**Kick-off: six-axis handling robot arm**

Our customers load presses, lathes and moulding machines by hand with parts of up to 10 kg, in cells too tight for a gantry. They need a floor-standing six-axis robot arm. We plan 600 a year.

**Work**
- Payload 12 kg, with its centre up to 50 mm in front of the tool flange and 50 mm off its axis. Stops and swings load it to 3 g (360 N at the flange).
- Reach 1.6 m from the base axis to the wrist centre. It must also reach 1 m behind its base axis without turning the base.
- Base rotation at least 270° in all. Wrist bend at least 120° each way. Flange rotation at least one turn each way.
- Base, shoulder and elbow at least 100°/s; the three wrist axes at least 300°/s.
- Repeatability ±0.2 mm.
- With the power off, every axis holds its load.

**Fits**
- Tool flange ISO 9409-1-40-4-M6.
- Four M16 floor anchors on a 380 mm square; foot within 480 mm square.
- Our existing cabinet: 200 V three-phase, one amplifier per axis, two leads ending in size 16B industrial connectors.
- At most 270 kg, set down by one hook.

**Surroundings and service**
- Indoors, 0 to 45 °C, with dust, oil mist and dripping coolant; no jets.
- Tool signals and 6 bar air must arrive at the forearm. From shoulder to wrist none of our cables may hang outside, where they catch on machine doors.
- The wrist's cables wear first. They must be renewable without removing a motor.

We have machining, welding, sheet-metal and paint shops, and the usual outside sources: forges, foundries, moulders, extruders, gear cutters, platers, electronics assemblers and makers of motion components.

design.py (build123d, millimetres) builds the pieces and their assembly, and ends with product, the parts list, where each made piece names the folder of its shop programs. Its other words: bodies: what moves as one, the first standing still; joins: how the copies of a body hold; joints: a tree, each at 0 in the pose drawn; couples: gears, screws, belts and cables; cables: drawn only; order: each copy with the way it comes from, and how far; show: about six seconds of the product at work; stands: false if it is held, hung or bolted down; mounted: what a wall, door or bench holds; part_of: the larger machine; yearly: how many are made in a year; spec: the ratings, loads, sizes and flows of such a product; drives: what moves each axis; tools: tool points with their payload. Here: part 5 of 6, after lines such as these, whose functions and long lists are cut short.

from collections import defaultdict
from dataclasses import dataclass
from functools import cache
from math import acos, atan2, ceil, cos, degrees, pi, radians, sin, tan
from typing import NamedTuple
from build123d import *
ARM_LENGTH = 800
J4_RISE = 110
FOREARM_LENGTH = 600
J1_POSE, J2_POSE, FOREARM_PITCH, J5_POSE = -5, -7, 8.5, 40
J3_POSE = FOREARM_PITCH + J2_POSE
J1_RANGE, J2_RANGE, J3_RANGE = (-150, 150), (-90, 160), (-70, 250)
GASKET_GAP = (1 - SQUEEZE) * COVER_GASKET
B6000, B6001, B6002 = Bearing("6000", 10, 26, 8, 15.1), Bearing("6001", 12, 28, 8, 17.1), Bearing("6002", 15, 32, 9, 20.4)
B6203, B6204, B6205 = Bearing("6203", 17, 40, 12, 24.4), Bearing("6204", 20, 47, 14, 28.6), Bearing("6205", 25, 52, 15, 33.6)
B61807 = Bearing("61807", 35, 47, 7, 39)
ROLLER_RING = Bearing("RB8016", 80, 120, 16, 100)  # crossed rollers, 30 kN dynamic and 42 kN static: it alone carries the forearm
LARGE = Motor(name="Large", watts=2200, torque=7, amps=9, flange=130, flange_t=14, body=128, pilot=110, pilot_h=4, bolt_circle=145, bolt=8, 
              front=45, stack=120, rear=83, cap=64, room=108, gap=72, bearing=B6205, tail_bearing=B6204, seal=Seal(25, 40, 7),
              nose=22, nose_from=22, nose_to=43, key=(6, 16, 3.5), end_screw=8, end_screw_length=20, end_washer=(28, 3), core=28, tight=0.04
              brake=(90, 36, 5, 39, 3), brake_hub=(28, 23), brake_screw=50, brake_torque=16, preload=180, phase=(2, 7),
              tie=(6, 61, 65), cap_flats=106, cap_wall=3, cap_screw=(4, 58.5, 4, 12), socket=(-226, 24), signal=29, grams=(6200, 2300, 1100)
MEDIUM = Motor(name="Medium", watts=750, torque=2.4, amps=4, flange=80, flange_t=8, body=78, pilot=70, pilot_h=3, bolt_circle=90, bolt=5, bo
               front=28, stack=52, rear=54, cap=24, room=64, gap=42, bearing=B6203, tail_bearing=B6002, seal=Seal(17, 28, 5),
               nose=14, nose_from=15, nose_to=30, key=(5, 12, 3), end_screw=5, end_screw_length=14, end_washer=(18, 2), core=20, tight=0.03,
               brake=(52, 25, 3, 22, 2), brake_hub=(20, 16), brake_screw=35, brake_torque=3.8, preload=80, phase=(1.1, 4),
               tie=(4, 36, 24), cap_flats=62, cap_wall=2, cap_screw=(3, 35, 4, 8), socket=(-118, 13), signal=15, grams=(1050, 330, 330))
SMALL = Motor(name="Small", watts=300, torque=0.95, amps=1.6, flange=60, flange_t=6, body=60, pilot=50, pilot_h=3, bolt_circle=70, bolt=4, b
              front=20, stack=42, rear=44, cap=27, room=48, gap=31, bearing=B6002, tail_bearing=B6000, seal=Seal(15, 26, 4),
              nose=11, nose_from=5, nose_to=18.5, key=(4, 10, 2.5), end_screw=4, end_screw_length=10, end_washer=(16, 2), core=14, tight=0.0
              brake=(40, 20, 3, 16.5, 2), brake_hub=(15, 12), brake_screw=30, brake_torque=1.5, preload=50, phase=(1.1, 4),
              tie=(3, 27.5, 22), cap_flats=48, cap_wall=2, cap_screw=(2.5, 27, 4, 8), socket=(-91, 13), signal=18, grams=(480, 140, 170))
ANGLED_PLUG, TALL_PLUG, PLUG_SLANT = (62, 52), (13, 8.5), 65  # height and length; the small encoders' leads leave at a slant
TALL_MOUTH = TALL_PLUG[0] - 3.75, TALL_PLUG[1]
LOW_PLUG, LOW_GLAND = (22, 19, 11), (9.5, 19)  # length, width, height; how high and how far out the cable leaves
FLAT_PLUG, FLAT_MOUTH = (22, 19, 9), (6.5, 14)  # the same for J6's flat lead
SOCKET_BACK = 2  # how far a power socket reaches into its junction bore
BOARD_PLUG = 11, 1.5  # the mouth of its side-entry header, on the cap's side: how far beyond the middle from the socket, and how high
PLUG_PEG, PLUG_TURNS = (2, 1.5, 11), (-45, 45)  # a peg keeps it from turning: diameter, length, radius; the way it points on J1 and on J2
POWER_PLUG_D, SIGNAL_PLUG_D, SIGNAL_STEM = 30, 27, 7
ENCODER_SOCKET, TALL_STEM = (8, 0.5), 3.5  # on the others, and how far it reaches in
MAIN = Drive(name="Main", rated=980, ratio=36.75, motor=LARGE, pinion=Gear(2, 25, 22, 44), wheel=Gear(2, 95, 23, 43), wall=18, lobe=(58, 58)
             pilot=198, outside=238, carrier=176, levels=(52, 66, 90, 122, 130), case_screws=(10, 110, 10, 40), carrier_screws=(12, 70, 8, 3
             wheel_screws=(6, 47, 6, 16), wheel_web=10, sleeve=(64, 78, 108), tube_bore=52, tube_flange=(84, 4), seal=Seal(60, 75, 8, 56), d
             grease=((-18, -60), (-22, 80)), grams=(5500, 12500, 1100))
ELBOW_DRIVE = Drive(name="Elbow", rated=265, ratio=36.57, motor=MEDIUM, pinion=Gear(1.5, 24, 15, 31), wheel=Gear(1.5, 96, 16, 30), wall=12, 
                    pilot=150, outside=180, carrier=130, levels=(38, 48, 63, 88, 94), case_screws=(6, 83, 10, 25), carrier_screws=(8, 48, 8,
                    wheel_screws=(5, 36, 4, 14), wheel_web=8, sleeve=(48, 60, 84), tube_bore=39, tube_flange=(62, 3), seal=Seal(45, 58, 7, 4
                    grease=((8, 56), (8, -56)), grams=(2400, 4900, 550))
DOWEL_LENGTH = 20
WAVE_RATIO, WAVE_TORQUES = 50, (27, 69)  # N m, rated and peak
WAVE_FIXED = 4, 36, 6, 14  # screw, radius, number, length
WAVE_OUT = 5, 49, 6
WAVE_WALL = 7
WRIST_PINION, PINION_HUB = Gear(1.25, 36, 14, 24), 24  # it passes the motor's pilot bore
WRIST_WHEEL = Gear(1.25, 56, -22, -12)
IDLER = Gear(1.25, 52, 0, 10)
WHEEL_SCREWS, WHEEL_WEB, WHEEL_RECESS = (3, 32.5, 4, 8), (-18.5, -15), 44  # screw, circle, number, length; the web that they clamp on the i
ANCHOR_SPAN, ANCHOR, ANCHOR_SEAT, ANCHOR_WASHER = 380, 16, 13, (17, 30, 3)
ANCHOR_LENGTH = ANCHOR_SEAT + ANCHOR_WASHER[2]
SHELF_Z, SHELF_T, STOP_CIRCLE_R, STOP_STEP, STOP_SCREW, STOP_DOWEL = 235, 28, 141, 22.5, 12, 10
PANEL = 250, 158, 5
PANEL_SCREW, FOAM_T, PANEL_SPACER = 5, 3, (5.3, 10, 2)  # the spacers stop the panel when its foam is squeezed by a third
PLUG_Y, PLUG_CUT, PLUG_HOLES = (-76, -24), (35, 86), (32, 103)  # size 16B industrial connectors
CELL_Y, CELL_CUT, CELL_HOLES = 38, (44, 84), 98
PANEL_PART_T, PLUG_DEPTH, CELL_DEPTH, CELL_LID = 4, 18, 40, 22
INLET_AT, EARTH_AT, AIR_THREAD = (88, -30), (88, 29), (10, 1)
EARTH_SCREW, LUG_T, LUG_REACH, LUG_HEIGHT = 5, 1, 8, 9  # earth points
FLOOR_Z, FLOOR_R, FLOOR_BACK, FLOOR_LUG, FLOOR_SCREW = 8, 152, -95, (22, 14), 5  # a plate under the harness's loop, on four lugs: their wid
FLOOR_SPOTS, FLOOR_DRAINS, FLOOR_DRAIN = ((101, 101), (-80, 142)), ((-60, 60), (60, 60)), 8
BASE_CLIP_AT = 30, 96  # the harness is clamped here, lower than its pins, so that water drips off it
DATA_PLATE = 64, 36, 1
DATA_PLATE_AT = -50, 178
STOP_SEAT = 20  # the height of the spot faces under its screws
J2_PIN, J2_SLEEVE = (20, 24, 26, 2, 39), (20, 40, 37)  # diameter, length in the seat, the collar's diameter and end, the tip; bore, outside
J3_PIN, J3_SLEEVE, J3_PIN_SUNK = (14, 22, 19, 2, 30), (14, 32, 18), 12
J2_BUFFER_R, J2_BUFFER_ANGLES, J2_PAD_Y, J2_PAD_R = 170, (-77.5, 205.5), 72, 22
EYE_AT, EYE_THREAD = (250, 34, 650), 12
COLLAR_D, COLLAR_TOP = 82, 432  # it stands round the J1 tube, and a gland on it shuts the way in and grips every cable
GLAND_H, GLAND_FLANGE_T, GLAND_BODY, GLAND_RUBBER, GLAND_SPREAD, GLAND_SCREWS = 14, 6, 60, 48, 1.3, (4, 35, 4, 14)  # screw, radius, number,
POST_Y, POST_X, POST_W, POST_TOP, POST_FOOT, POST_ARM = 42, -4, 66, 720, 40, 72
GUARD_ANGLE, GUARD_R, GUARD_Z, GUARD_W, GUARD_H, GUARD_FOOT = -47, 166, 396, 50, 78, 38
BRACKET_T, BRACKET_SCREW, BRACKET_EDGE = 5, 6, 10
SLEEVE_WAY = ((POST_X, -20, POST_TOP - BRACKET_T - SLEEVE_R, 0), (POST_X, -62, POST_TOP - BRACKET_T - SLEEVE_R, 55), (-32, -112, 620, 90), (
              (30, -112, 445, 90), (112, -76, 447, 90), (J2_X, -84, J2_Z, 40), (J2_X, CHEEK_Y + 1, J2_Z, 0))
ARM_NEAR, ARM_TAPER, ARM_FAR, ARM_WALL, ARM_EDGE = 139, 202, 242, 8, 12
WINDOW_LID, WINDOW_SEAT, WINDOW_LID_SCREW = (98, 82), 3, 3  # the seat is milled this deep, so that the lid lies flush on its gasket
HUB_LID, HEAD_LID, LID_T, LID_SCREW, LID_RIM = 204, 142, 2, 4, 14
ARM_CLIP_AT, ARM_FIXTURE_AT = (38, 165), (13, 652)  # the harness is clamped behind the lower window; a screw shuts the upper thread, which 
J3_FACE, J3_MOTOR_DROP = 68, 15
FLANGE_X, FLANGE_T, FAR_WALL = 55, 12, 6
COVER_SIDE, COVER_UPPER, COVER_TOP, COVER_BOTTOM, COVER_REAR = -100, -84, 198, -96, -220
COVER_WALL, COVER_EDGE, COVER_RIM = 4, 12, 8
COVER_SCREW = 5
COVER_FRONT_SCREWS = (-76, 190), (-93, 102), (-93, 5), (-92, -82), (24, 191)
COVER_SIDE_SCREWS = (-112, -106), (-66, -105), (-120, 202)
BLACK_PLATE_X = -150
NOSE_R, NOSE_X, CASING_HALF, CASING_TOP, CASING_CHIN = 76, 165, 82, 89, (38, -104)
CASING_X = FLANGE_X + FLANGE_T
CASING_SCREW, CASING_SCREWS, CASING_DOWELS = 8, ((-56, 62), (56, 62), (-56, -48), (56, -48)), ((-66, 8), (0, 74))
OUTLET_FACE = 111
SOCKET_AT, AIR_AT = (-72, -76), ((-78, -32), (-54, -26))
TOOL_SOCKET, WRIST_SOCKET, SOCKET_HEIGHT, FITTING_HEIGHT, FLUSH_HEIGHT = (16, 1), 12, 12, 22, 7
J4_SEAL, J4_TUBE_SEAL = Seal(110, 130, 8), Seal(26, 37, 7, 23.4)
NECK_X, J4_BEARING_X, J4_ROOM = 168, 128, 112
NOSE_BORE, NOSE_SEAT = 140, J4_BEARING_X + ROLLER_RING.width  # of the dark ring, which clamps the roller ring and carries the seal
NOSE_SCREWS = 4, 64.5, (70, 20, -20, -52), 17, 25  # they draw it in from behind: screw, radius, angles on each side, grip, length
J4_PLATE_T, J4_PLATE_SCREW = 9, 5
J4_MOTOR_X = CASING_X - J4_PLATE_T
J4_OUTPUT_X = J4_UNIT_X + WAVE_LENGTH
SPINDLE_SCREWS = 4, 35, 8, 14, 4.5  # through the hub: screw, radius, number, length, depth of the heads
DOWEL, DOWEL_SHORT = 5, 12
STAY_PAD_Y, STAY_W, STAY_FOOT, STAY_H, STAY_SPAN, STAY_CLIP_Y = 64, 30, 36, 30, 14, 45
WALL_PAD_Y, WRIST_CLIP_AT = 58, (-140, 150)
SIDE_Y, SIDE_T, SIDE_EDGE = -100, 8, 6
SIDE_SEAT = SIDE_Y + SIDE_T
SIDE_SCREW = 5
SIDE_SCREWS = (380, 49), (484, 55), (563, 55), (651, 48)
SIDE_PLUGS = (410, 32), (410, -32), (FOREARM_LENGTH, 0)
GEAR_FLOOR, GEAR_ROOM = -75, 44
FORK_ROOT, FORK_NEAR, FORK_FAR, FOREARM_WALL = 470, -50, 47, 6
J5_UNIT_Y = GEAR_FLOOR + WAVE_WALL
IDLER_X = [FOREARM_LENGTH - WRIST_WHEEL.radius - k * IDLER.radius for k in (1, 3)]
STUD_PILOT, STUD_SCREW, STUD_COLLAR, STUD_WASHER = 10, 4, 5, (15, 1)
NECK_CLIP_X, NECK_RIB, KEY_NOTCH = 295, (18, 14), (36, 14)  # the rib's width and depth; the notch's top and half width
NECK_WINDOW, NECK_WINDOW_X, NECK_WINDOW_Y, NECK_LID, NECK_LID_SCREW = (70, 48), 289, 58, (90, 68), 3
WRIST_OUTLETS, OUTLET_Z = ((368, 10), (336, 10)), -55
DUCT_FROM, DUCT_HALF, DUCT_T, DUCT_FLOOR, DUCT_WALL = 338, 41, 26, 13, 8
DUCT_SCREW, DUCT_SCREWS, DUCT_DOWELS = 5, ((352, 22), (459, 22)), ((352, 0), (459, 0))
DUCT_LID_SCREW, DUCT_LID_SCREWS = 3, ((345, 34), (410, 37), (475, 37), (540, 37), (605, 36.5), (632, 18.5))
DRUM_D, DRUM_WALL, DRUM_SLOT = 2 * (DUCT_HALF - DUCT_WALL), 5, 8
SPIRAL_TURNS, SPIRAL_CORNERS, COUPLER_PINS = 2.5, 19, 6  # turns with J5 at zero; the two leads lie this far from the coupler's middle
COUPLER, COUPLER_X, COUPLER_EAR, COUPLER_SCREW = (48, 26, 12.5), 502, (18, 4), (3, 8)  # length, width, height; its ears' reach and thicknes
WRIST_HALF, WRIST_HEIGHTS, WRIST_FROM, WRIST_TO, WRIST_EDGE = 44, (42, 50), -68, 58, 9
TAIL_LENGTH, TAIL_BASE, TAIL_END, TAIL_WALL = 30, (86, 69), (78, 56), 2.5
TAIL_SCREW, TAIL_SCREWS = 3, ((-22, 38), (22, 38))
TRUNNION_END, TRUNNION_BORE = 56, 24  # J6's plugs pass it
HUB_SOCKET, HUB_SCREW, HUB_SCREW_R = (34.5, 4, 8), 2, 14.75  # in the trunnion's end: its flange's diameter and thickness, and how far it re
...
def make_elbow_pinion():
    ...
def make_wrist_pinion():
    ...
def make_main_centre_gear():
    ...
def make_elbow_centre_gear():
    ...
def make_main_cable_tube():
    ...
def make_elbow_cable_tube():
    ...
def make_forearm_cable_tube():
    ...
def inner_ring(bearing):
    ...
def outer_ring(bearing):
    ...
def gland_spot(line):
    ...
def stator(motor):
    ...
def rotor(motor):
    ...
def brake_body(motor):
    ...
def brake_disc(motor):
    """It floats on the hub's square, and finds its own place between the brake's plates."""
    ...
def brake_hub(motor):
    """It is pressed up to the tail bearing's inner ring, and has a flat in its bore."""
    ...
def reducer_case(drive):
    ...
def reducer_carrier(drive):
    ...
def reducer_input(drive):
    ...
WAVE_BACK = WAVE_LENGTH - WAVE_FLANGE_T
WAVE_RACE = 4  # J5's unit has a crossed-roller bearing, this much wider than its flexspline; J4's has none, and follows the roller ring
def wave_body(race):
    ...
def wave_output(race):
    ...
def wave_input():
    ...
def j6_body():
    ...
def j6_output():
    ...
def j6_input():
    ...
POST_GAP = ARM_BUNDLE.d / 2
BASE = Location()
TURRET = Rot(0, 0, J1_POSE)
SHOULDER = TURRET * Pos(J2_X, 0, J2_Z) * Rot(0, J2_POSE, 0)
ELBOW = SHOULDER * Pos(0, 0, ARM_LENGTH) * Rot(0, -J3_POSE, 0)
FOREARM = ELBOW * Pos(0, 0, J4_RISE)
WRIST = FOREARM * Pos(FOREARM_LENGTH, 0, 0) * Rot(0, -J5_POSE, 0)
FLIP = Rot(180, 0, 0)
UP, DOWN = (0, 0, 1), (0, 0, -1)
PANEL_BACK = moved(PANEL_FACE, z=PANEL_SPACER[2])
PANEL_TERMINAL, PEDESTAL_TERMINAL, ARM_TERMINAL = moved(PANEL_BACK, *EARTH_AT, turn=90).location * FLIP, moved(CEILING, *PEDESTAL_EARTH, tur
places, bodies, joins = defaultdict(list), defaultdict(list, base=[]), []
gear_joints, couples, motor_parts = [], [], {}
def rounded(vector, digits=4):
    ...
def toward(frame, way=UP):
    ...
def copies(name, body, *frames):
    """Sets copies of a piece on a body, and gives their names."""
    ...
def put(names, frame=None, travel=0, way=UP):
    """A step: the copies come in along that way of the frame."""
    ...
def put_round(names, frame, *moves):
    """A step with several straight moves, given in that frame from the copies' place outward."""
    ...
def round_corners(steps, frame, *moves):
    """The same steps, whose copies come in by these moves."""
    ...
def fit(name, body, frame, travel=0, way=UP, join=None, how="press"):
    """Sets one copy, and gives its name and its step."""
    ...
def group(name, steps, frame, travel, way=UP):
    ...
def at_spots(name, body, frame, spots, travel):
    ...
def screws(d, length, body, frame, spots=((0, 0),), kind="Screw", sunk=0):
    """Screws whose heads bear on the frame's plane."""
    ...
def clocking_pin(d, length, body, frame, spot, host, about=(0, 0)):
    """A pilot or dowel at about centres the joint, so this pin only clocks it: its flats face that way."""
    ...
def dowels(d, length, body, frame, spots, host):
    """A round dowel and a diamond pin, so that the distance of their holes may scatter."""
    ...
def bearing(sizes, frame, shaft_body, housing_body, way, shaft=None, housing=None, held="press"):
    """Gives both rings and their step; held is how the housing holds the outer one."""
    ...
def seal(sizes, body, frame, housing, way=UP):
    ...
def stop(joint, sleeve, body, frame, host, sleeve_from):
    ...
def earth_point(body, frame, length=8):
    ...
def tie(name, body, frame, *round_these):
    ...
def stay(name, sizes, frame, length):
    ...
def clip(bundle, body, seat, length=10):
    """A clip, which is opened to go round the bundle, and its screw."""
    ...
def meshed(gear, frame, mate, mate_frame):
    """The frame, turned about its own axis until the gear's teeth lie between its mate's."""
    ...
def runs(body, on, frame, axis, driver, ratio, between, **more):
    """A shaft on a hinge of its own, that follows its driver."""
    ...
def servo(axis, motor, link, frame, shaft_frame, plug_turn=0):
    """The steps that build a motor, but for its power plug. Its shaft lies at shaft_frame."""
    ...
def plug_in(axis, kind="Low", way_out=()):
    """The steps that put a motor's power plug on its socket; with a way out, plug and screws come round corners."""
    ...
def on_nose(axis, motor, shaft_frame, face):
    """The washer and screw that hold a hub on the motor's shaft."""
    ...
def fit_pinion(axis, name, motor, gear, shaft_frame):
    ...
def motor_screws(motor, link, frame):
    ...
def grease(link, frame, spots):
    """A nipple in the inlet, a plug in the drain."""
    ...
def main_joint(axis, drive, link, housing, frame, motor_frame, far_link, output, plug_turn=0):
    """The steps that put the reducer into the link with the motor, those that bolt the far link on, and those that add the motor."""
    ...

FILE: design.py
def wave_unit(axis, name, link, far_link, frame, output_frame):
    """Gives the step that brings the unit, and those that fix it and screw its gear on."""
    body = f"{axis} input"
    unit = copies(f"{name} body", link, frame) + copies(f"{name} output", far_link, output_frame) + copies(f"{name} input", body, frame)
    wheel, step = fit("Wrist gear", body, frame, 40, DOWN)
    step += screws(WHEEL_SCREWS[0], WHEEL_SCREWS[3], body, frame * underside(WHEEL_WEB[0]).location, WRIST_GEAR_SPOTS)
    runs(body, link, frame, toward(frame), axis, -WAVE_RATIO, [unit[2], unit[1]], unit=True)
    return put(unit, frame, 70, DOWN), screws(WAVE_FIXED[0], WAVE_FIXED[3], link, frame * underside(-WAVE_WALL).location, WAVE_FIXED_SPOTS) + step, wheel


def cover(name, gasket, body, seat, travel=10):
    """The steps that lay a gasket on its seat and the cover on that; gives the cover's frame too."""
    frame = seat * Pos(0, 0, GASKET_GAP)
    return fit(gasket, body, seat, travel)[1] + fit(name, body, frame, travel)[1], frame


def build_wrist():
    """The wrist housing with the J6 motor, its unit and the tool flange."""
    motor, nose, link = WRIST * J6_MOTOR.location, WRIST * front(WRIST_TO).location, "wrist"
    housing, steps = fit("Wrist housing", link, WRIST)
    # the socket's two plugs go down the trunnion ahead of it, while the motor's room is empty
    hub = WRIST * HUB_FACE.location
    steps += fit("Hub socket", link, hub, 15)[1] + screws(HUB_SCREW, 6, link, hub * Pos(0, 0, HUB_SOCKET[1] - HUB_SCREW - 0.2), HUB_SPOTS)
    steps += group("J6 motor", servo("J6", SMALL, link, motor, motor), motor, 150, DOWN) + motor_screws(SMALL, link, motor)
    unit = copies("J6 unit body", link, nose) + copies("J6 unit output", "flange", nose) + copies("J6 unit input", "J6 rotor", nose)
    steps += put(unit, nose, 20) + on_nose("J6", SMALL, motor, SMALL.nose_to + 0.5) + fit("Wrist head", link, nose, 50)[1]
    steps += screws(J6_SCREWS[0], J6_SCREWS[3], link, nose * Pos(0, 0, HEAD_END - WRIST_TO - 5), J6_SPOTS)
    flange = WRIST * front(J6_FACE).location
    # its pin is pressed into the flange on the bench, so that no press goes through the unit's bearing
    tool_flange, bench = fit("Tool flange", "flange", flange)
    bench += clocking_pin(*TOOL_DOWEL, "flange", flange * FLIP, *flipped(TOOL_DOWEL_SPOT), tool_flange)
    steps += group("tool flange", bench, flange, 10) + fit("Sealing cap", "flange", flange * Pos(0, 0, TOOL_CAP[1]), 15, join=tool_flange)[1]
    steps += screws(J6_OUT_SCREWS[0], J6_OUT_SCREWS[3], "flange", flange * Pos(0, 0, TOOL_BACK - J6_FACE - 4.5), J6_OUT_SPOTS)
    steps += [step for name, port in zip(("Grease nipple", "Grease plug"), J6_PORTS) for step in fit(name, link, WRIST * port.location, 12)[1]]

    # the power plug goes on through its window, with the motor in place
    steps += plug_in("J6", "Flat")
    step, lid = cover("Plug lid", "Plug lid gasket", link, WRIST * WINDOW_FACE.location)
    steps += step + screws(PLUG_LID_SCREW, 8, link, lid * Pos(0, 0, LID_T), PLUG_LID_SPOTS, "Button screw")
    step, tail = cover("Wrist tail", "Tail gasket", link, WRIST * rear(WRIST_FROM).location, TAIL_LENGTH + 5)
    steps += step + screws(TAIL_SCREW, 8, link, tail * Pos(0, 0, TAIL_WALL), TAIL_SPOTS, "Button screw")
    runs("J6 rotor", link, motor, toward(motor), "J6", -J6_RATIO, [unit[2], unit[1]], unit=True)
    return steps + clocking_pin(DOWEL, DOWEL_SHORT, link, WRIST * near(-WRIST_HALF).location, *flipped(WAVE_DOWEL_SPOT), housing)


def build_forearm():
    """The forearm with the wrist and the J5 drive."""
    unit, link = FOREARM * J5_UNIT.location, "forearm"
    forearm, steps = fit("Forearm", link, FOREARM)
    wrist_unit = WRIST * far(J5_UNIT_Y).location
    bring, fix, wheel = wave_unit("J5", "Wave unit", link, "wrist", unit, wrist_unit)
    bench = build_wrist() + bring + screws(WAVE_OUT[0], 18, "wrist", wrist_unit * underside(WAVE_BACK).location, WAVE_OUT_SPOTS)
    steps += group("wrist", bench, unit, 150) + fix

    # two idlers bridge the way from the motor
    mate, mate_frame, driver, axis = WRIST_WHEEL, unit, "J5 input", toward(unit)
    for k, x in enumerate(IDLER_X, 1):
        floor, body = FOREARM * moved(near(GEAR_FLOOR), x).location, f"J5 idler {k}"
        seat = floor * Pos(0, 0, STUD_COLLAR)
        step = fit("Idler stud", link, floor, 20)[1]
        idler_frame = meshed(IDLER, seat, mate, mate_frame)
        idler, bench = fit("Idler gear", body, idler_frame)
        bench += bearing(B6001, seat, link, body, DOWN, housing=idler)[1]
        steps += step + group(body, bench, seat, 20) + fit(f"End washer {STUD_WASHER[0]}", link, seat * Pos(0, 0, B6001.width), 10)[1]
        steps += screws(STUD_SCREW, 25, link, seat * Pos(0, 0, B6001.width + STUD_WASHER[1]), kind="Button screw")
        runs(body, link, seat, axis, driver, -mate.teeth / IDLER.teeth, [idler, wheel])
        mate, mate_frame, driver, wheel = IDLER, idler_frame, body, idler

    motor = FOREARM * J5_MOTOR.location
    shaft_frame = meshed(WRIST_PINION, motor, mate, mate_frame)
    bench = servo("J5", SMALL, link, motor, shaft_frame)
    small_wheel, step = fit_pinion("J5", "Wrist pinion", SMALL, WRIST_PINION, shaft_frame)
    steps += group("J5 motor", bench + step, motor, 150, DOWN) + motor_screws(SMALL, link, motor)
    runs("J5 rotor", link, motor, axis, driver, -IDLER.teeth / WRIST_PINION.teeth, [small_wheel, wheel])

    side, back = FOREARM * near(SIDE_SEAT).location, FOREARM * far(FORK_FAR).location
    steps += fit("Side gasket", link, FOREARM * GASKET_FLOOR.location, 20)[1] + put(copies("Side cover", link, FOREARM), side, 20)
    steps += screws(SIDE_SCREW, 12, link, FOREARM * near(SIDE_Y + 5).location, above_and_below(SIDE_SCREWS)) + at_spots("Grease plug", link, FOREARM * near(SIDE_Y + 3).location, SIDE_PLUGS, 12)
    arm, bench = fit("Cable arm", link, FOREARM)
    bench += bearing(B61807, WRIST * far(TRUNNION_END - B61807.width).location, "wrist", link, DOWN, housing=arm)[1]
    steps += dowels(DOWEL, DOWEL_SHORT, link, back, DUCT_DOWELS, forearm) + group("cable arm", bench, back, 30)
    steps += screws(DUCT_SCREW, 25, link, back * Pos(0, 0, DUCT_FLOOR), above_and_below(DUCT_SCREWS))
    socket, air = (FOREARM * OUTLET_PAD.location * Pos(*spot) for spot in flipped(WRIST_OUTLETS))
    steps += fit("Wrist tool socket", link, socket, 15)[1] + fit("Wrist air fitting", link, air, 15)[1]
    return steps + clocking_pin(DOWEL, DOWEL_SHORT, link, FOREARM * rear(NECK_X).location, *WAVE_DOWEL_SPOT, forearm)


def build_spindle():
    """On the forearm's neck: the spindle, the nose ring with its seal, the roller ring, and the hub that clamps it."""
    output, link = FOREARM * front(J4_OUTPUT_X).location, "forearm"
    spindle, steps = fit("Spindle", link, output, 10, DOWN)
    steps += screws(WAVE_OUT[0], 25, link, output * underside(SPINDLE_FLANGE).location, WAVE_OUT_SPOTS)
    steps += clocking_pin(DOWEL, DOWEL_SHORT, link, output * underside(SPINDLE_JOURNAL[1]).location, *flipped(SPINDLE_DOWEL_SPOT), spindle)
    nose, bench = fit("Nose ring", "elbow", FOREARM * front(NOSE_SEAT).location)
    steps += group("nose ring", bench + seal(J4_SEAL, "elbow", FOREARM * rear(NOSE_X).location, nose, DOWN), output, 50, DOWN)
    steps += bearing(ROLLER_RING, FOREARM * front(J4_BEARING_X).location, link, "elbow", DOWN, spindle)[1]
    hub, step = fit("Spindle hub", link, output, 15, DOWN)
    screw, _, _, length, sunk = SPINDLE_SCREWS
    steps += step + screws(screw, length, link, output * underside(sunk).location, SPINDLE_SPOTS, sunk=sunk)
    return steps + clocking_pin(DOWEL, DOWEL_SHORT, link, output * FLIP, *flipped(WAVE_DOWEL_SPOT), hub)


def build_collar():
    """The collar with the J4 drive, and the forearm in it."""
    unit, link, seat = FOREARM * J4_UNIT.location, "elbow", FOREARM * rear(CASING_X).location
    collar, steps = fit("Forearm collar", link, FOREARM)
    bench = build_forearm() + build_spindle() + fit("Forearm cable tube", "forearm", unit, 10, DOWN, "J4 unit output-1", "glue")[1]
    bring, fix, wheel = wave_unit("J4", "J4 unit", link, "forearm", unit, unit)
    bench += bring + screws(WAVE_OUT[0], 18, "forearm", unit * underside(WAVE_BACK).location, WAVE_OUT_SPOTS)
    screw, _, _, grip, length = NOSE_SCREWS
    steps += group("forearm", bench, unit, 120) + screws(screw, length, link, FOREARM * rear(NOSE_SEAT - grip).location, NOSE_SPOTS, sunk=NOSE_SEAT - grip - CASING_X) + fix
    steps += [step for pair in (CASING_DOWELS, J4_PLATE_DOWELS) for step in dowels(DOWEL, DOWEL_SHORT, link, seat, mirrored(pair), collar)]
    steps += fit("Grease nipple", link, FOREARM * J4_NIPPLE_FACE.location, 25)[1]

    motor, face = FOREARM * J4_MOTOR.location, FOREARM * front(J4_MOTOR_X).location
    plate, bench = fit("Motor plate", link, face)
    bench += seal(J4_TUBE_SEAL, link, face * Pos(0, 0, J4_SEAL_BACK), plate)
    steps += group("motor plate", bench, face, 40, DOWN) + screws(J4_PLATE_SCREW, 18, link, face * FLIP, flipped(J4_PLATE_SCREWS)) + at_spots("Grease plug", link, face * FLIP, flipped(J4_OUTLET), 12)
    shaft_frame = meshed(WRIST_PINION, motor, WRIST_WHEEL, unit)
    bench = servo("J4", SMALL, link, motor, shaft_frame)
    small_wheel, step = fit_pinion("J4", "Wrist pinion", SMALL, WRIST_PINION, shaft_frame)
    runs("J4 rotor", link, motor, toward(unit), "J4 input", -WRIST_WHEEL.teeth / WRIST_PINION.teeth, [small_wheel, wheel])
    return steps + group("J4 motor", bench + step, motor, 40, DOWN) + motor_screws(SMALL, link, motor)


def build_elbow():
    """Gives the steps that build the elbow, and those that bolt it to the upper arm and the forearm to it."""
    link, frame, seat = "elbow", ELBOW * J3_DRIVE.location, ELBOW * COLLAR_SEAT.location
    housing, steps = fit("Elbow housing", link, ELBOW)
    reducer, bolts, motor = main_joint("J3", ELBOW_DRIVE, link, housing, frame, ELBOW * J3_MOTOR.location, "upper arm", SHOULDER * J3_OUTPUT.location)
    outlets = ELBOW * front(OUTLET_FACE).location
    steps += reducer + grease(link, frame * FLIP, ELBOW_DRIVE.grease) + stay("Harness stay", STAY, ELBOW * STAY_SEAT.location, 14) + motor + fit("Elbow tool socket", link, outlets * Pos(*SOCKET_AT), 25)[1]
    steps += [step for name, spot in zip(("Black air fitting", "Red air fitting"), AIR_AT) for step in fit(name, link, outlets * Pos(*spot), 25)[1]]
    collar_screws = round_corners(screws(CASING_SCREW, 25, link, seat * Pos(0, 0, -FLANGE_T) * FLIP, flipped(CASING_SCREWS)), ELBOW, (-27, 0, 0), (0, 0, 170))
    return steps, bolts + group("forearm unit", build_collar(), seat, 160) + collar_screws


def jack_frame(line):
    """On the back of the couplers' stay, where that line's socket bears."""
    return ELBOW * JACK_STAY_SEAT.location * moved(front(JACK_STAY.thickness), *JACKS[line][1:]).location


def fit_main_harness():
    """It is clamped in the pedestal, on the turret, in the arm and in the elbow, each time before a line leaves it."""
    gland, elbow_seat = TURRET * GLAND_SEAT.location, ELBOW * moved(underside(ARM_BUNDLE.height), y=-STAY_CLIP_Y, turn=180).location
    steps = round_corners(clip(BASE_BUNDLE, "base", BASE_CLIP_SEAT.location, 12), BASE, (0, 0, 70), (0, -70, 0), (-260, 0, 0))
    steps += put(copies("Gland frame", "turret", gland) + copies("Gland insert", "turret", gland), gland, 20)
    steps += round_corners(screws(GLAND_SCREWS[0], GLAND_SCREWS[3], "turret", gland * Pos(0, 0, GLAND_FLANGE_T), GLAND_SPOTS), gland, (0, 0, 30), (0, -200, 0))
    arm_clip = clip(ARM_BUNDLE, "upper arm", SHOULDER * moved(ARM_INSIDE, *ARM_CLIP_AT).location)
    steps += round_corners(arm_clip, SHOULDER, (0, -30, 0), (-30, 0, 13), (0, -120, 0), (0, 0, 150)) + clip(ARM_BUNDLE, "elbow", elbow_seat, 8)
    steps += [step for axis in ("J1", "J2", "J3", "J4") for step in plug_in(axis)] + stay("Coupler stay", JACK_STAY, ELBOW * JACK_STAY_SEAT.location, 12)
    for line, (jack, *_) in JACKS.items():
        steps += fit(f"{jack.name} coupler socket", "elbow", jack_frame(line), 15)[1]
        steps += fit(f"Socket nut M{jack.mount}", "elbow", jack_frame(line) * underside(-JACK_STAY.thickness).location, 15)[1]
    return steps


def fit_wrist_harness():
    """It goes in through the neck's window, and is renewed with all motors in place."""
    link, window = "forearm", FOREARM * NECK_WINDOW_FACE.location
    coupler, spool = FOREARM * moved(DUCT_BED, COUPLER_X).location, WRIST * moved(HUB_FACE, z=HUB_SOCKET[1]).location
    steps = [step for line, (jack, *_) in JACKS.items() for step in fit(f"{jack.name} coupler plug", "elbow", jack_frame(line) * underside(-jack.nose).location, 15)[1]]
    steps += plug_in("J5", way_out=((0, 0, 65), (-70, 0, 0)))
    steps += round_corners(clip(WRIST_BUNDLE, link, FOREARM * NECK_CLIP_SEAT.location, 12), FOREARM, (0, 30, 0), (0, 0, -8), (0, 70, 0)) + clip(WRIST_BUNDLE, "elbow", ELBOW * WRIST_CLIP_SEAT.location)
    steps += fit("Lead spool", "wrist", spool, 25)[1] + screws(HUB_SCREW, 8, "wrist", spool * Pos(0, 0, SPOOL_GRIP), SPOOL_SPOTS, sunk=SPOOL[1] - SPOOL_GRIP)
    steps += fit("Lead coupler", link, coupler, 20)[1] + screws(*COUPLER_SCREW, link, coupler * Pos(0, 0, COUPLER_EAR[1]), COUPLER_SPOTS)
    step, lid = cover("Cable arm lid", "Cable arm gasket", link, FOREARM * far(DUCT_TOP).location)
    steps += step + screws(DUCT_LID_SCREW, 8, link, lid * Pos(0, 0, LID_T), above_and_below(DUCT_LID_SCREWS), "Button screw")
    step, lid = cover("Neck lid", "Neck lid gasket", link, window)
    return steps + step + screws(NECK_LID_SCREW, 8, link, lid * Pos(0, 0, LID_T), NECK_LID_SPOTS, "Button screw")


def close_elbow():
    link = "elbow"
    hood, bench = fit("Elbow cover", link, ELBOW)
    bench += fit("Black plate", link, ELBOW * moved(near(COVER_SIDE), BLACK_PLATE_X).location, 10, join=hood, how="glue")[1]
    steps = group("elbow cover", bench, ELBOW, 200, (0, -1, 0))
    for spot in COVER_FRONT_SCREWS:
        (step,) = screws(COVER_SCREW, 14, link, ELBOW * rear(FLANGE_X - COVER_RIM).location, mirrored([spot]))
        steps += put_round(step["put"], ELBOW, (-16, 0, 0), scallop_way(spot) * 30)
    return steps + screws(COVER_SCREW, 20, link, ELBOW * near(J3_FACE - COVER_RIM).location, COVER_SIDE_SCREWS)


def build_panel():
    face = PANEL_BACK.location
    out, top = face * Pos(0, 0, PANEL[2]), face * Pos(0, 0, PANEL[2] + PANEL_PART_T)
    steps = fit("Connector panel", "base", face)[1] + fit("Battery case", "base", out * Pos(CELL_Y, 0), 50)[1]
    steps += [step for kind, y in zip(("Power", "Signal"), PLUG_Y) for step in fit(f"{kind} connector", "base", out * Pos(y, 0), 30)[1]]
    steps += screws(4, 8, "base", top, PANEL_TAPS) + earth_point("base", PANEL_TERMINAL, 6) + fit("Black air fitting", "base", out * Pos(*INLET_AT), 15)[1]
    seat = fit("Panel gasket", "base", PANEL_FACE.location, 10)[1] + at_spots("Panel spacer", "base", PANEL_FACE.location, PANEL_SPOTS, 10)
    return seat + group("panel", steps, face, 60) + screws(PANEL_SCREW, 16, "base", out, PANEL_SPOTS)

def build_robot():
    pedestal, steps = fit("Pedestal", "base", BASE)
    shelf, data = Rot(0, 0, 180) * Pos(0, 0, SHELF_Z), moved(DATA_FACE, *DATA_PLATE_AT).location
    steps += dowels(STOP_DOWEL, DOWEL_LENGTH, "base", shelf, STOP_DOWEL_SPOTS, pedestal)
    steps += fit("Stop block", "base", shelf, 80)[1] + screws(STOP_SCREW, 35, "base", shelf * Pos(0, 0, STOP_SEAT), STOP_SPOTS)
    steps += fit("Data plate", "base", data, 10)[1] + screws(3, 6, "base", data * Pos(0, 0, DATA_PLATE[2]), DATA_SPOTS, "Button screw")
    steps += earth_point("base", PEDESTAL_TERMINAL)

    link = "turret"
    turret, bench = fit("Turret", link, TURRET)
    j1, j2, deck = TURRET * J1_DRIVE.location, TURRET * J2_DRIVE.location, TURRET * POST_SEAT.location
    j1_reducer, j1_bolts, j1_motor = main_joint("J1", MAIN, link, turret, j1, TURRET * J1_MOTOR.location, "base", J1_OUTPUT.location, PLUG_TURNS[0])
    j2_reducer, j2_bolts, j2_motor = main_joint("J2", MAIN, link, turret, j2, TURRET * J2_MOTOR.location, "upper arm", SHOULDER * J2_OUTPUT.location, PLUG_TURNS[1])
    bench += j1_reducer + j2_reducer + [step for spot in J2_BUFFER_SPOTS for step in stop("Shoulder", "Stop sleeve", link, TURRET * moved(far(J2_PAD_Y), *spot).location, turret, J2_PIN[3])]
    bench += [step for face in J1_BUFFER_FACES for step in fit("Buffer", link, TURRET * face.location, 15)[1]]
    bench += fit("Eye bolt", link, TURRET * Pos(*EYE_AT), 25)[1] + fit("Grease nipple", link, TURRET * NIPPLE_FACE.location, 12)[1]
    steps += group("turret", bench + at_spots("Grease plug", link, j1 * FLIP, [J1_OUTLET], 12) + grease(link, j2 * FLIP, MAIN.grease), BASE, 60) + j1_bolts + j1_motor + j2_motor
    floor = FLOOR_SEAT.location
    steps += fit("Floor plate", "base", floor, 20)[1] + screws(FLOOR_SCREW, 10, "base", floor * Pos(0, 0, LID_T), above_and_below(FLOOR_SPOTS), "Button screw")

    post, guard = deck * Pos(POST_X, POST_Y) * Rot(0, 0, 90), TURRET * GUARD_SEAT.location * Pos(GUARD_R, 0) * Rot(0, 0, 180)
    steps += fit("Harness guard", link, guard, 20, (-1, 0, 0))[1] + screws(BRACKET_SCREW, 14, link, TURRET * GUARD_SEAT.location * Pos(0, 0, BRACKET_T), GUARD_SPOTS)
    post_name, step = fit("Harness post", link, post, 30)
    steps += step + screws(BRACKET_SCREW, 14, link, deck * Pos(0, 0, BRACKET_T), POST_SPOTS)

    link = "upper arm"
    arm, bench = fit("Upper arm", link, SHOULDER)
    bench += stop("Elbow", "Elbow stop sleeve", link, SHOULDER * J3_PIN_SEAT.location, arm, J3_PIN_SUNK)
    bench += fit("Core plug", link, SHOULDER * CORE_PLUG_FACE.location, 15, join=arm)[1] + earth_point(link, ARM_TERMINAL)
    bench += screws(CLIP_SCREW, 10, link, SHOULDER * far(ARM_FAR).location, flipped([ARM_FIXTURE_AT]), "Button screw")
    elbow, joining = build_elbow()
    steps += group("upper arm", bench, j2, 40) + j2_bolts + group("elbow", elbow, ELBOW, 50, (0, -1, 0)) + joining
    steps += fit_main_harness() + fit_wrist_harness() + close_elbow()
    for name, (plane, diameter) in zip(("Hub lid", "Head lid"), LIDS):
        steps += fit(name, link, SHOULDER * plane.location, 10)[1] + screws(LID_SCREW, 10, link, SHOULDER * moved(plane, z=LID_T).location, lid_spots(diameter), "Button screw")
    for seat in WINDOW_SEATS:
        step, lid = cover("Window lid", "Window lid gasket", link, SHOULDER * seat.location)
        steps += step + screws(WINDOW_LID_SCREW, 8, link, lid * Pos(0, 0, LID_T), WINDOW_LID_SPOTS, "Button screw")

    x, y, z, _ = SLEEVE_WAY[0]
    (sleeve,) = copies("Harness sleeve", "turret", TURRET)
    steps += tie("Post tie", "turret", deck * Pos(POST_X, POST_Y - POST_GAP, POST_TIE_Z), post_name) + [{"put": [sleeve], "in_place": "wound"}]
    steps += tie("Sleeve tie", "turret", TURRET * moved(near(y - 5), x, z).location, post_name, sleeve) + build_panel()
    seats = level(ANCHOR_SEAT).location
    return steps + at_spots("Anchor washer", "base", seats, ANCHOR_SPOTS, 10) + at_spots("Anchor bolt", "base", seats * Pos(0, 0, ANCHOR_WASHER[2]), ANCHOR_SPOTS, ANCHOR_LENGTH + 5)


order = build_robot()


# ================================================================ harness where it runs inside
class Corner(NamedTuple):
    """Of a cable's way, fast to a link. Without a bend radius it has the least that the cable takes; twist is the bundle's since the corner before."""
    link: str
    at: Vector
    bend: float = 0
    twist: float = 0


LINKS = {"base": BASE, "turret": TURRET, "upper arm": SHOULDER, "elbow": ELBOW, "forearm": FOREARM, "wrist": WRIST}
FINISHES = {"power": "black rubber", "encoder": "#2c2f33 rubber", "tool": "#2c2f33 rubber", "air": "#3a6fd0 plastic", "earth": "#9cc03a plastic"}


def corners_on(link, *corners, frame=None):
    return [Corner(link, ((frame or LINKS[link]) * Pos(*corner[:3])).position, *corner[3:]) for corner in corners]


def lane(run, frame, spot):
    """The way of one line in a bundle that follows the run; at the start it lies on that spot of the frame."""
    offset, way = Vector(toward(frame, (*spot, 0))), []
    for k, (link, here, bend, twist) in enumerate(run):
        if bend:
            a, b = (here - run[k - 1].at).normalized(), (run[k + 1].at - here).normalized()
            offset = offset.rotate(Axis((0, 0, 0), a), twist)
            slide = offset.dot(b) / (1 + a.dot(b))
            way.append(Corner(link, here + offset - a * slide, bend - offset.dot((b - a * a.dot(b)).normalized())))
            offset -= (a + b) * slide
        else:
            way.append(Corner(link, here + offset))
    return way


def run_on(way, route, end):
    """A route gives how far the line stays in its lane, its corners, and how far it runs straight into its end, whose z points out."""
    (*start, before, last), (ahead, *corners, straight) = way, route
    turn_out = Corner(last.link, last.at + (last.at - before.at).normalized() * ahead)
    return [*start, before, turn_out, *corners_on(last.link, *corners), *corners_on(last.link, (0, 0, straight), (0, 0, 0), frame=end)]


def cable(line, way, d=0):
    """Rounds the corners of a way."""
    d, through = d or LINES[line], []
    for k, (link, here, bend, _) in enumerate(way):
        a = (here - way[k - 1].at if k else way[1].at - here).normalized()
        b = (way[k + 1].at - here).normalized() if k + 1 < len(way) else a
        half, bend = radians(a.get_angle(b)) / 2, bend or LEAST_BEND * d
        stations = [(here, b)]
        if bend * half > 0.2:
            middle = [(here + (b - a).normalized() * bend * (1 / cos(half) - 1), (a + b).normalized())] * (half > pi / 6)
            stations = [(here - a * bend * tan(half), a), *middle, (here + b * bend * tan(half), b)]
        through += [[link, rounded(at, 2), rounded(ahead)] for at, ahead in stations]
    return {"d": d, "finish": FINISHES[line.split()[-1]], "through": through}


# J1: from the gland the bundle hangs down the tube and lies in a loop in the pedestal: 0.84 m take its 150 degrees each way, 180 a metre
BASE_LANE = BASE_CLIP_AT[1], BASE_CLIP_SEAT.origin.Z + BASE_BUNDLE.height
BASE_RUN = corners_on("turret", (0, 0, 330)) + corners_on("base", (0, 0, 150, 48), (-66, -92, 118, 48), (20, -138, 72, 60), (132, -66, 44, 60), (132, 40, BASE_LANE[1], 60), (84, *BASE_LANE, 60),
                                                          (BASE_CLIP_AT[0] - CLIP_W / 2, *BASE_LANE))
# J2 has 1.15 m from the post to the arm's clip. J3: above that clip the bundle winds slack up the arm, and is laid untwisted with J3 in the middle of its range:
# 0.9 m then take its 160 degrees each way, 180 a metre
ARM_LANE, CLIP_LANE, J3_LAY = 210, (ARM_CLIP_AT[0], ARM_INSIDE.origin.Y - ARM_BUNDLE.height), J3_POSE - sum(J3_RANGE) / 2
GLAND_RISE = 55  # the arm's lines stand straight this far, while J1's and J2's turn out
ARM_SLACK = (-58, 204, 295, 50), (60, 180, 425, 50), (-60, 204, 560, 50), (24, ARM_LANE, 680, 50), (0, ARM_LANE, ARM_LENGTH, 38)
TO_ARM = (corners_on("turret", (POST_X, POST_Y - POST_GAP, 585), (POST_X, POST_Y - POST_GAP, SLEEVE_WAY[0][2], 40), *SLEEVE_WAY[1:])
          + corners_on("upper arm", (0, ARM_LANE - 8, 0, 55), (*CLIP_LANE, ARM_CLIP_AT[1] - 20, 60)))
ARM_RUN = (TO_ARM + corners_on("upper arm", (*CLIP_LANE, ARM_CLIP_AT[1] + 30, 50), *[(*corner, J3_LAY / len(ARM_SLACK)) for corner in ARM_SLACK])
           + corners_on("elbow", (0, STAY_CLIP_Y - CLIP_W / 2, 0)))
JACK_RUN = ARM_RUN[:-1] + corners_on("elbow", (0, -66, 0, 34), (26, -66, 70))
# J4: from the clip in the neck the wrist's bundle runs free along the axis, and hangs in a loop in the elbow: 0.77 m take its 200 degrees each way, 260 a metre
WRIST_LANE = WALL_PAD_Y - WRIST_BUNDLE.height, WRIST_CLIP_AT[1]
WRIST_RUN = corners_on("forearm", (NECK_CLIP_X + CLIP_W / 2, 0, 0)) + corners_on("elbow", (-140, 0, J4_RISE, 40), (-182, -42, J4_RISE, 28), (-190, -52, 40, 28), (-190, 44, 40, 28), (-180, *WRIST_LANE, 28),
                                                                               (WRIST_CLIP_AT[0] + CLIP_W / 2, *WRIST_LANE))
# the pins' heights in their connectors; the routes from the pedestal's clip back to them, and on from the gland, the arm's clip and the elbow's
PINS = {"arm earth": 31, "J3 power": 24, "J2 power": 13, "J4 power": 2, "J5 power": -6, "J1 power": -17, "J6 power": -28, "J2 encoder": 24, "J4 encoder": 16, "J1 encoder": 8, "J3 encoder": 0,
        "wrist tool": -8, "J5 encoder": -16, "J6 encoder": -24, "elbow tool": -31}
BASE_ROUTES = {"J6 power": (22, (-24, 90, 43), 7), "J1 power": (7, (5, 104, 35), 11), "J5 power": (3, (0, 86, 38), 13), "J4 power": (18, 45), "J2 power": (22, 72), "J3 power": (17, 77),
               "arm earth": (9, (-85, 81, 137), 3), "elbow tool": (4, (15, 85, 32), 6), "J6 encoder": (14, (-4, 88, 35), 6), "J5 encoder": (14, (-13, 88, 41), 6),
               "wrist tool": (14, (-31, 66, 64), 6), "J3 encoder": (6, (-16, 64, 61), 5), "J1 encoder": (16, (-10, 99, 80), 13), "J4 encoder": (4, (-8, 112, 57), 7),
               "J2 encoder": (22, (7, 105, 84), 68), "elbow air": (11, (-80, -59, 66), 7)}
ROUTES = {"J6 power": (16, 19), "J1 power": (46, (-62, -74, 480), (-150, -84, 470), (-172, -96, 535), 38), "J5 power": (11, (30, -20, 124), 21), "J4 power": (61, 25),
          "J2 power": (44, (75, -40, 500), (60, -130, 500), 40), "J3 power": (18, (-82, -6, 24), 13), "arm earth": (5, (24, 215, 182), 10), "elbow tool": (7, (77, -53, -63), 7),
          "J6 encoder": (8, 14), "J5 encoder": (8, (26, -5, 118), 10), "wrist tool": (7, 12), "J3 encoder": (4, (-11, 27, -5), (-100, -6, 29), 19),
          "J1 encoder": (20, (-50, -72, 456), (-156, -78, 452), (-172, -74, 560), 20), "J4 encoder": (38, (-20, -50, 49), (-35, -48, 65), 11),
          "J2 encoder": (30, (46, -140, 490), (84, -220, 512), 30), "elbow air": (7, 6)}
# the routes at the two ends of the wrist's harness
ELBOW_ROUTES = {"J5 power": (7, 6), "J6 power": (9, 9), "J5 encoder": (16, 3), "J6 encoder": (4, 4), "wrist tool": (6, 6),
                "wrist air": (6, (-111, 25, 147), (-92, -40, 140), (-30, -76, 96), (4, -80, -24), 70)}
FOREARM_ROUTES = {"J5 power": (3, (346, -14, 0), 25), "J6 power": (4, (361, 18, 12), (404, 67, 29), (421, 69, 27), 5), "J5 encoder": (6, (330, 5, 11), (362, 20, 20), 16),
                  "J6 encoder": (4, (353, 26, -8), (402, 53, -27), (422, 61, -27), 4), "wrist tool": (5, (358, 8, -24), 18), "wrist air": (7, 5)}


def panel_pin(y, z, depth=PLUG_DEPTH):
    return PANEL_BACK.location * Pos(y, z, PANEL[2] - depth) * FLIP


def plug_mouth(line):
    axis, kind = line.split()
    parts = motor_parts[axis]
    height, length = ANGLED_PLUG if parts["motor"] is LARGE else TALL_MOUTH if kind == "encoder" else FLAT_MOUTH if axis == "J6" else LOW_GLAND
    return parts[kind] * moved(front(length), y=height).location


def lug_barrel(frame):
    return frame * Pos(LUG_REACH - 0.5, 0, LUG_HEIGHT)


def outlet_back(spot, depth):
    return ELBOW * moved(rear(OUTLET_FACE - depth), -spot[0], spot[1]).location


def main_ends(line):
    """Where a line of the main harness starts and ends."""
    start = panel_pin(*INLET_AT, 7) if line == "elbow air" else panel_pin(PLUG_Y[line.split()[1] in ("encoder", "tool")], PINS[line])
    others = {"arm earth": lug_barrel(ARM_TERMINAL), "elbow tool": outlet_back(SOCKET_AT, 8), "elbow air": outlet_back(AIR_AT[1], 7)}
    return start, jack_frame(line) * Pos(0, 0, JACKS[line][0].body[1]) if line in JACKS else others.get(line) or plug_mouth(line)


def main_lane(line):
    """From the pedestal's clip, through the gland, to the last clip or bend that it shares."""
    rise = GLAND_RISE if line in ARM_BUNDLE.lanes else 0
    way = lane(BASE_RUN, TURRET, BASE_BUNDLE.lanes[line])[::-1] + corners_on("turret", *[(*gland_spot(line), z) for z in (COLLAR_TOP - 6, COLLAR_TOP + GLAND_H + rise)])
    if not rise:
        return way
    run = JACK_RUN if line in JACKS else TO_ARM + corners_on("upper arm", (*CLIP_LANE, ARM_CLIP_AT[1] + CLIP_W / 2)) if line == "arm earth" else ARM_RUN
    return way + lane(run, TURRET, ARM_BUNDLE.lanes[line])


def wrist_ends(line):
    """Where a line of the wrist's harness starts in the elbow, and ends in the forearm."""
    socket, air = (FOREARM * Pos(*spot, OUTLET_Z + 8) for spot in WRIST_OUTLETS)
    if line == "wrist air":
        return outlet_back(AIR_AT[0], 7), air
    jack, side = JACKS[line][0], 1 if "power" in line else -1
    coupler = FOREARM * moved(rear(COUPLER_X - COUPLER[0] / 2), -DUCT_MIDDLE, side * COUPLER_PINS).location
    return jack_frame(line) * underside(-jack.nose - jack.plug[1]).location, coupler if "J6" in line else plug_mouth(line) if "J5" in line else socket


def wrist_lane(line):
    return lane(WRIST_RUN, FOREARM * front(0).location, WRIST_BUNDLE.lanes[line])[::-1]


def laid(line, way, ends, first, last):
    """A line with the routes at both ends of its lane."""
    return cable(line, run_on(run_on(way[::-1], first[line], ends[0])[::-1], last[line], ends[1]))


def clock_spring(line, d, side, layer):
    """A flat lead from the coupler into the drum, and round into the spool's step; layer counts from the drum's wall."""
    y, start, (core, _, rise) = DUCT_MIDDLE, COUPLER_X + COUPLER[0] / 2, SPOOL
    outer, inner = DRUM_D / 2 - 1.6 - rise / 2 * layer, core / 2 + rise - 1.1 - rise / 2 * layer
    way = corners_on("forearm", (start, y, side * COUPLER_PINS), (start + 6 + 8 * layer, y, side * COUPLER_PINS), (start + 20 + 8 * layer, y, outer))
    step = (SPIRAL_TURNS * 360 - J5_POSE) / SPIRAL_CORNERS
    for k in range(SPIRAL_CORNERS):
        radius = outer - (outer - inner) * (k / (SPIRAL_CORNERS - 1)) ** 1.35
        x, z = polar(radius / cos(radians(step / 2)), 90 - (k + 0.5) * step)
        way += corners_on("forearm", (FOREARM_LENGTH + x, y, z, 0.8 * radius))
    return cable(line, way + corners_on("wrist", (0, y, -inner)), d)


def hub_leads():
    """They lie still in the wrist. The flat one has its width along z all the way, and bends once, flatwise."""
    back, floor = TRUNNION_END - HUB_SOCKET[2], SMALL.body / 2 + FLAT_MOUTH[0]
    power = corners_on("wrist", (0, back, 0), (0, floor, 0)) + corners_on("wrist", (0, 0, 0), frame=plug_mouth("J6 power"))
    encoder = corners_on("wrist", (3, back, -8.5), (3, floor - 1.3, -8.5), (-22, floor - 1.3, -13.5)) + corners_on("wrist", (0, 0, 8.5), (0, 0, 0), frame=plug_mouth("J6 encoder"))
    return [cable("J6 power", power, FLAT_POWER), cable("J6 encoder", encoder)]


def elbow_hose():
    """Joins the elbow's two air fittings. They stand too near each other for a plain half turn, so it bulges."""
    (y0, z0), (y1, z1) = AIR_AT
    half = (Vector(y1, z1) - Vector(y0, z0)).length / 2
    mouths = ELBOW * moved(front(OUTLET_FACE + FITTING_HEIGHT), (y0 + y1) / 2, (z0 + z1) / 2, turn=degrees(atan2(z1 - z0, y1 - y0))).location
    way = [(half, 0, 0), (half, 0, 8, 20), (22, 0, 33, 14)]
    return cable("elbow air", corners_on("elbow", *way, *[(-x, *rest) for x, *rest in way[::-1]], frame=mouths))


def jumper(line, start, out, end, straight, *corners):
    """A lead from one terminal in the pedestal to another, as thick as that line."""
    return cable(line, run_on(corners_on("base", (0, 0, 0), (0, 0, 1), frame=start), (out, *corners, straight), end))


def inner_leads(link, motor, frame, **_):
    """Inside a motor: from the power socket to the windings and to the brake's coil, and from the signal socket over the encoder board to its header, supply and data apart."""
    d, x, z = motor.phase[0], motor.body / 2 - SOCKET_BACK, motor.socket[0]
    way = brake_room(motor) / 2 - 2.6
    windings = [((x, y, z), (way, y, z), (way, y, motor.stack_end - motor.room_depth + 3)) for y in (-d, 0, d)]
    coil = [((x, y, z), (motor.brake[0] / 2 - 3.5, y, z)) for y in (-2 * d, 2 * d)]
    x, _, z = (cap_frame(motor).location * cap_socket_face(motor).location * Pos(0, 0, -(SIGNAL_STEM if motor is LARGE else TALL_STEM))).position
    mouth, plug = -BOARD_PLUG[0], motor.board_face - BOARD_PLUG[1]
    pairs = [((x, y, z), (x - 8, y, z), (mouth + 8, y, plug), (mouth, y, plug)) for y in (-1.2, 1.2)]
    return [cable(kind, corners_on(link, *corners, frame=frame), size) for size, kind, ways in ((d, "power", windings + coil), (SMALL.phase[0], "encoder", pairs)) for corners in ways]


# Rails, all from the controller's cabinet through the two connectors on the pedestal:
#   motor power, 200 V three-phase from one amplifier an axis, whose current limit keeps the reducer within its peak torque:
#     J1 and J2 27 A in 10 mm cables (4 x 1.5 mm2) and J3 10 A in 7.5 mm, on 40 A pins; J4 2.1 A, J5 2.2 A and J6 2.6 A in 6.5 mm cables, on 10 A pins;
#     J5's and J6's pass the elbow's 8 A couplers, whose live halves are the sockets, and J6's the clock spring's 5 A plugs;
#   brakes, 24 V, 3 A in all, from the cabinet's brake relays, on one pair in each motor's power cable;
#   earth: a core in each power cable, to the socket's metal shell, and so to the motor and its link; panel, pedestal and upper arm each have a wire and a screw of their own;
#   encoders, 5 V, 0.4 A in all, with one RS-485 pair each to the axis card, in each motor's signal cable;
#     4.5 V, under 0.1 mA in all, from the fused battery case keeps their turn counters awake while the robot is off; the cells are renewed yearly;
#     while an encoder's cable is unplugged its count may be lost, and the joint is then set to its dots again;
#   tool, 24 V, 1 A, and its inputs and outputs, in the two tool cables; air, 6 bar, to the red fitting, and from the black one to the wrist: a short hose joins these two until the tool's own valve takes its place.
# The stop buttons are on the cabinet and the pendant: they open the servo contactor and drop all six brakes.
EARTH_POLES = [panel_pin(PLUG_Y[0] + side, EARTH_AT[1] + LUG_REACH - 0.5) for side in (-8, 8)]
OTHER_LEADS = [
    clock_spring("J6 power", FLAT_POWER, 1, 0), clock_spring("J6 encoder", FLAT_SIGNAL, -1, 1), *hub_leads(), elbow_hose(),
    jumper("J3 encoder", panel_pin(CELL_Y, 31, CELL_DEPTH), 14, panel_pin(PLUG_Y[1], 31), 37),
    jumper("arm earth", EARTH_POLES[0], 39, lug_barrel(PANEL_TERMINAL), 44),
    jumper("arm earth", EARTH_POLES[1], 15, lug_barrel(PEDESTAL_TERMINAL), 34, (-85, 68, 175)),
    *[wire for parts in motor_parts.values() for wire in inner_leads(**parts)],
]
cables = [*[laid(line, main_lane(line), main_ends(line), BASE_ROUTES, ROUTES) for line in ROUTES],
          *[laid(line, wrist_lane(line), wrist_ends(line), ELBOW_ROUTES, FOREARM_ROUTES) for line in FOREARM_ROUTES], *OTHER_LEADS]


if __name__ == "__main__":
    assembly = Compound(children=[
        places["Pedestal"][0] * make_pedestal(),  # Pedestal-1
        places["Stop block"][0] * make_stop_block(),  # Stop block-1
        places["Data plate"][0] * make_data_plate(),  # Data plate-1
        places["Floor plate"][0] * make_floor_plate(),  # Floor plate-1
        places["Harness stay"][0] * make_harness_stay(),  # Harness stay-1
        places["Turret"][0] * make_turret(),  # Turret-1
        *[at * make_shoulder_stop_pin() for at in places["Shoulder stop pin"]],  # Shoulder stop pin
        *[at * make_main_centre_gear() for at in places["Main centre gear"]],  # Main centre gear
        *[at * make_main_cable_tube() for at in places["Main cable tube"]],  # Main cable tube
        *[at * make_large_front_shield() for at in places["Large front shield"]],  # Large front shield
        *[at * make_large_motor_shaft() for at in places["Large motor shaft"]],  # Large motor shaft
        *[at * make_large_rear_shield() for at in places["Large rear shield"]],  # Large rear shield
        *[at * make_magnet_holder() for at in places["Magnet holder"]],  # Magnet holder
        *[at * make_large_encoder_cap() for at in places["Large encoder cap"]],  # Large encoder cap
        *[at * make_large_encoder_mount() for at in places["Large encoder mount"]],  # Large encoder mount
        *[at * make_large_cap_gasket() for at in places["Large cap gasket"]],  # Large cap gasket
        *[at * make_encoder_board() for at in places["Encoder board"]],  # Encoder board
        *[at * make_main_pinion() for at in places["Main pinion"]],  # Main pinion
        places["Harness guard"][0] * make_harness_guard(),  # Harness guard-1
        places["Harness post"][0] * make_harness_post(),  # Harness post-1
        places["Upper arm"][0] * make_upper_arm(),  # Upper arm-1
        places["Elbow stop pin"][0] * make_elbow_stop_pin(),  # Elbow stop pin-1
        places["Elbow housing"][0] * make_elbow_housing(),  # Elbow housing-1
        places["Elbow centre gear"][0] * make_elbow_centre_gear(),  # Elbow centre gear-1
        places["Elbow cable tube"][0] * make_elbow_cable_tube(),  # Elbow cable tube-1
        places["Elbow tube liner"][0] * make_elbow_tube_liner(),  # Elbow tube liner-1
        places["Medium front shield"][0] * make_medium_front_shield(),  # Medium front shield-1
        places["Medium motor shaft"][0] * make_medium_motor_shaft(),  # Medium motor shaft-1
        places["Medium rear shield"][0] * make_medium_rear_shield(),  # Medium rear shield-1
        places["Medium encoder cap"][0] * make_medium_encoder_cap(),  # Medium encoder cap-1
        places["Medium encoder mount"][0] * make_medium_encoder_mount(),  # Medium encoder mount-1
        places["Medium cap gasket"][0] * make_medium_cap_gasket(),  # Medium cap gasket-1
        places["Elbow pinion"][0] * make_elbow_pinion(),  # Elbow pinion-1
        places["Forearm collar"][0] * make_forearm_collar(),  # Forearm collar-1
        places["Forearm"][0] * make_forearm(),  # Forearm-1
        *[at * make_wrist_gear() for at in places["Wrist gear"]],  # Wrist gear
        places["Wrist housing"][0] * make_wrist_housing(),  # Wrist housing-1
        *[at * make_small_front_shield() for at in places["Small front shield"]],  # Small front shield
        *[at * make_small_motor_shaft() for at in places["Small motor shaft"]],  # Small motor shaft
        *[at * make_small_rear_shield() for at in places["Small rear shield"]],  # Small rear shield
        *[at * make_small_encoder_cap() for at in places["Small encoder cap"]],  # Small encoder cap

        *[at * make_small_encoder_mount() for at in places["Small encoder mount"]],  # Small encoder mount
        *[at * make_small_cap_gasket() for at in places["Small cap gasket"]],  # Small cap gasket
        places["Wrist head"][0] * make_wrist_head(),  # Wrist head-1
        places["Tool flange"][0] * make_tool_flange(),  # Tool flange-1
        places["Wrist tail"][0] * make_wrist_tail(),  # Wrist tail-1
        places["Tail gasket"][0] * make_tail_gasket(),  # Tail gasket-1
        places["Plug lid"][0] * make_plug_lid(),  # Plug lid-1
        places["Plug lid gasket"][0] * make_plug_lid_gasket(),  # Plug lid gasket-1
        *[at * make_idler_stud() for at in places["Idler stud"]],  # Idler stud
        *[at * make_idler_gear() for at in places["Idler gear"]],  # Idler gear
        *[at * make_wrist_pinion() for at in places["Wrist pinion"]],  # Wrist pinion
        places["Side gasket"][0] * make_side_gasket(),  # Side gasket-1
        places["Side cover"][0] * make_side_cover(),  # Side cover-1
        places["Cable arm"][0] * make_cable_arm(),  # Cable arm-1
        places["Cable arm lid"][0] * make_cable_arm_lid(),  # Cable arm lid-1
        places["Cable arm gasket"][0] * make_cable_arm_gasket(),  # Cable arm gasket-1
        places["Neck lid"][0] * make_neck_lid(),  # Neck lid-1
        places["Neck lid gasket"][0] * make_neck_lid_gasket(),  # Neck lid gasket-1
        places["Coupler stay"][0] * make_coupler_stay(),  # Coupler stay-1
        places["Spindle"][0] * make_spindle(),  # Spindle-1
        places["Spindle hub"][0] * make_spindle_hub(),  # Spindle hub-1
        places["Nose ring"][0] * make_nose_ring(),  # Nose ring-1
        places["Forearm cable tube"][0] * make_forearm_cable_tube(),  # Forearm cable tube-1
        places["Motor plate"][0] * make_motor_plate(),  # Motor plate-1
        places["Elbow cover"][0] * make_elbow_cover(),  # Elbow cover-1
        places["Black plate"][0] * make_black_plate(),  # Black plate-1
        places["Hub lid"][0] * make_hub_lid(),  # Hub lid-1
        places["Head lid"][0] * make_head_lid(),  # Head lid-1
        *[at * make_window_lid() for at in places["Window lid"]],  # Window lid
        *[at * make_window_lid_gasket() for at in places["Window lid gasket"]],  # Window lid gasket
        places["Connector panel"][0] * make_connector_panel(),  # Connector panel-1
        places["Panel gasket"][0] * make_panel_gasket(),  # Panel gasket-1
        *[at * reducer_case(MAIN) for at in places["Main reducer case"]],  # Main reducer case
        *[at * reducer_carrier(MAIN) for at in places["Main reducer carrier"]],  # Main reducer carrier
        *[at * reducer_input(MAIN) for at in places["Main reducer input"]],  # Main reducer input
        *[at * rotor(LARGE) for at in places["Large rotor"]],  # Large rotor
        *[at * stator(LARGE) for at in places["Large stator"]],  # Large stator
        *[at * brake_body(LARGE) for at in places["Large brake"]],  # Large brake
        *[at * brake_disc(LARGE) for at in places["Large brake disc"]],  # Large brake disc
        *[at * brake_hub(LARGE) for at in places["Large brake hub"]],  # Large brake hub
        places["Elbow reducer case"][0] * reducer_case(ELBOW_DRIVE),  # Elbow reducer case-1
        places["Elbow reducer carrier"][0] * reducer_carrier(ELBOW_DRIVE),  # Elbow reducer carrier-1
        places["Elbow reducer input"][0] * reducer_input(ELBOW_DRIVE),  # Elbow reducer input-1
        places["Medium rotor"][0] * rotor(MEDIUM),  # Medium rotor-1
        places["Medium stator"][0] * stator(MEDIUM),  # Medium stator-1
        places["Medium brake"][0] * brake_body(MEDIUM),  # Medium brake-1
        places["Medium brake disc"][0] * brake_disc(MEDIUM),  # Medium brake disc-1
        places["Medium brake hub"][0] * brake_hub(MEDIUM),  # Medium brake hub-1
        places["Wave unit body"][0] * wave_body(WAVE_RACE),  # Wave unit body-1
        places["Wave unit output"][0] * wave_output(WAVE_RACE),  # Wave unit output-1
        places["Wave unit input"][0] * wave_input(),  # Wave unit input-1
        places["J4 unit body"][0] * wave_body(0),  # J4 unit body-1
        places["J4 unit output"][0] * wave_output(0),  # J4 unit output-1
        places["J4 unit input"][0] * wave_input(),  # J4 unit input-1
        *[at * rotor(SMALL) for at in places["Small rotor"]],  # Small rotor
        *[at * stator(SMALL) for at in places["Small stator"]],  # Small stator
        *[at * brake_body(SMALL) for at in places["Small brake"]],  # Small brake
        *[at * brake_disc(SMALL) for at in places["Small brake disc"]],  # Small brake disc
        *[at * brake_hub(SMALL) for at in places["Small brake hub"]],  # Small brake hub
        places["J6 unit body"][0] * j6_body(),  # J6 unit body-1
        places["J6 unit output"][0] * j6_output(),  # J6 unit output-1
        places["J6 unit input"][0] * j6_input(),  # J6 unit input-1
        *[at * inner_ring(B6205) for at in places["Bearing 6205 inner"]],  # Bearing 6205 inner
        *[at * outer_ring(B6205) for at in places["Bearing 6205 outer"]],  # Bearing 6205 outer
        *[at * inner_ring(B6204) for at in places["Bearing 6204 inner"]],  # Bearing 6204 inner
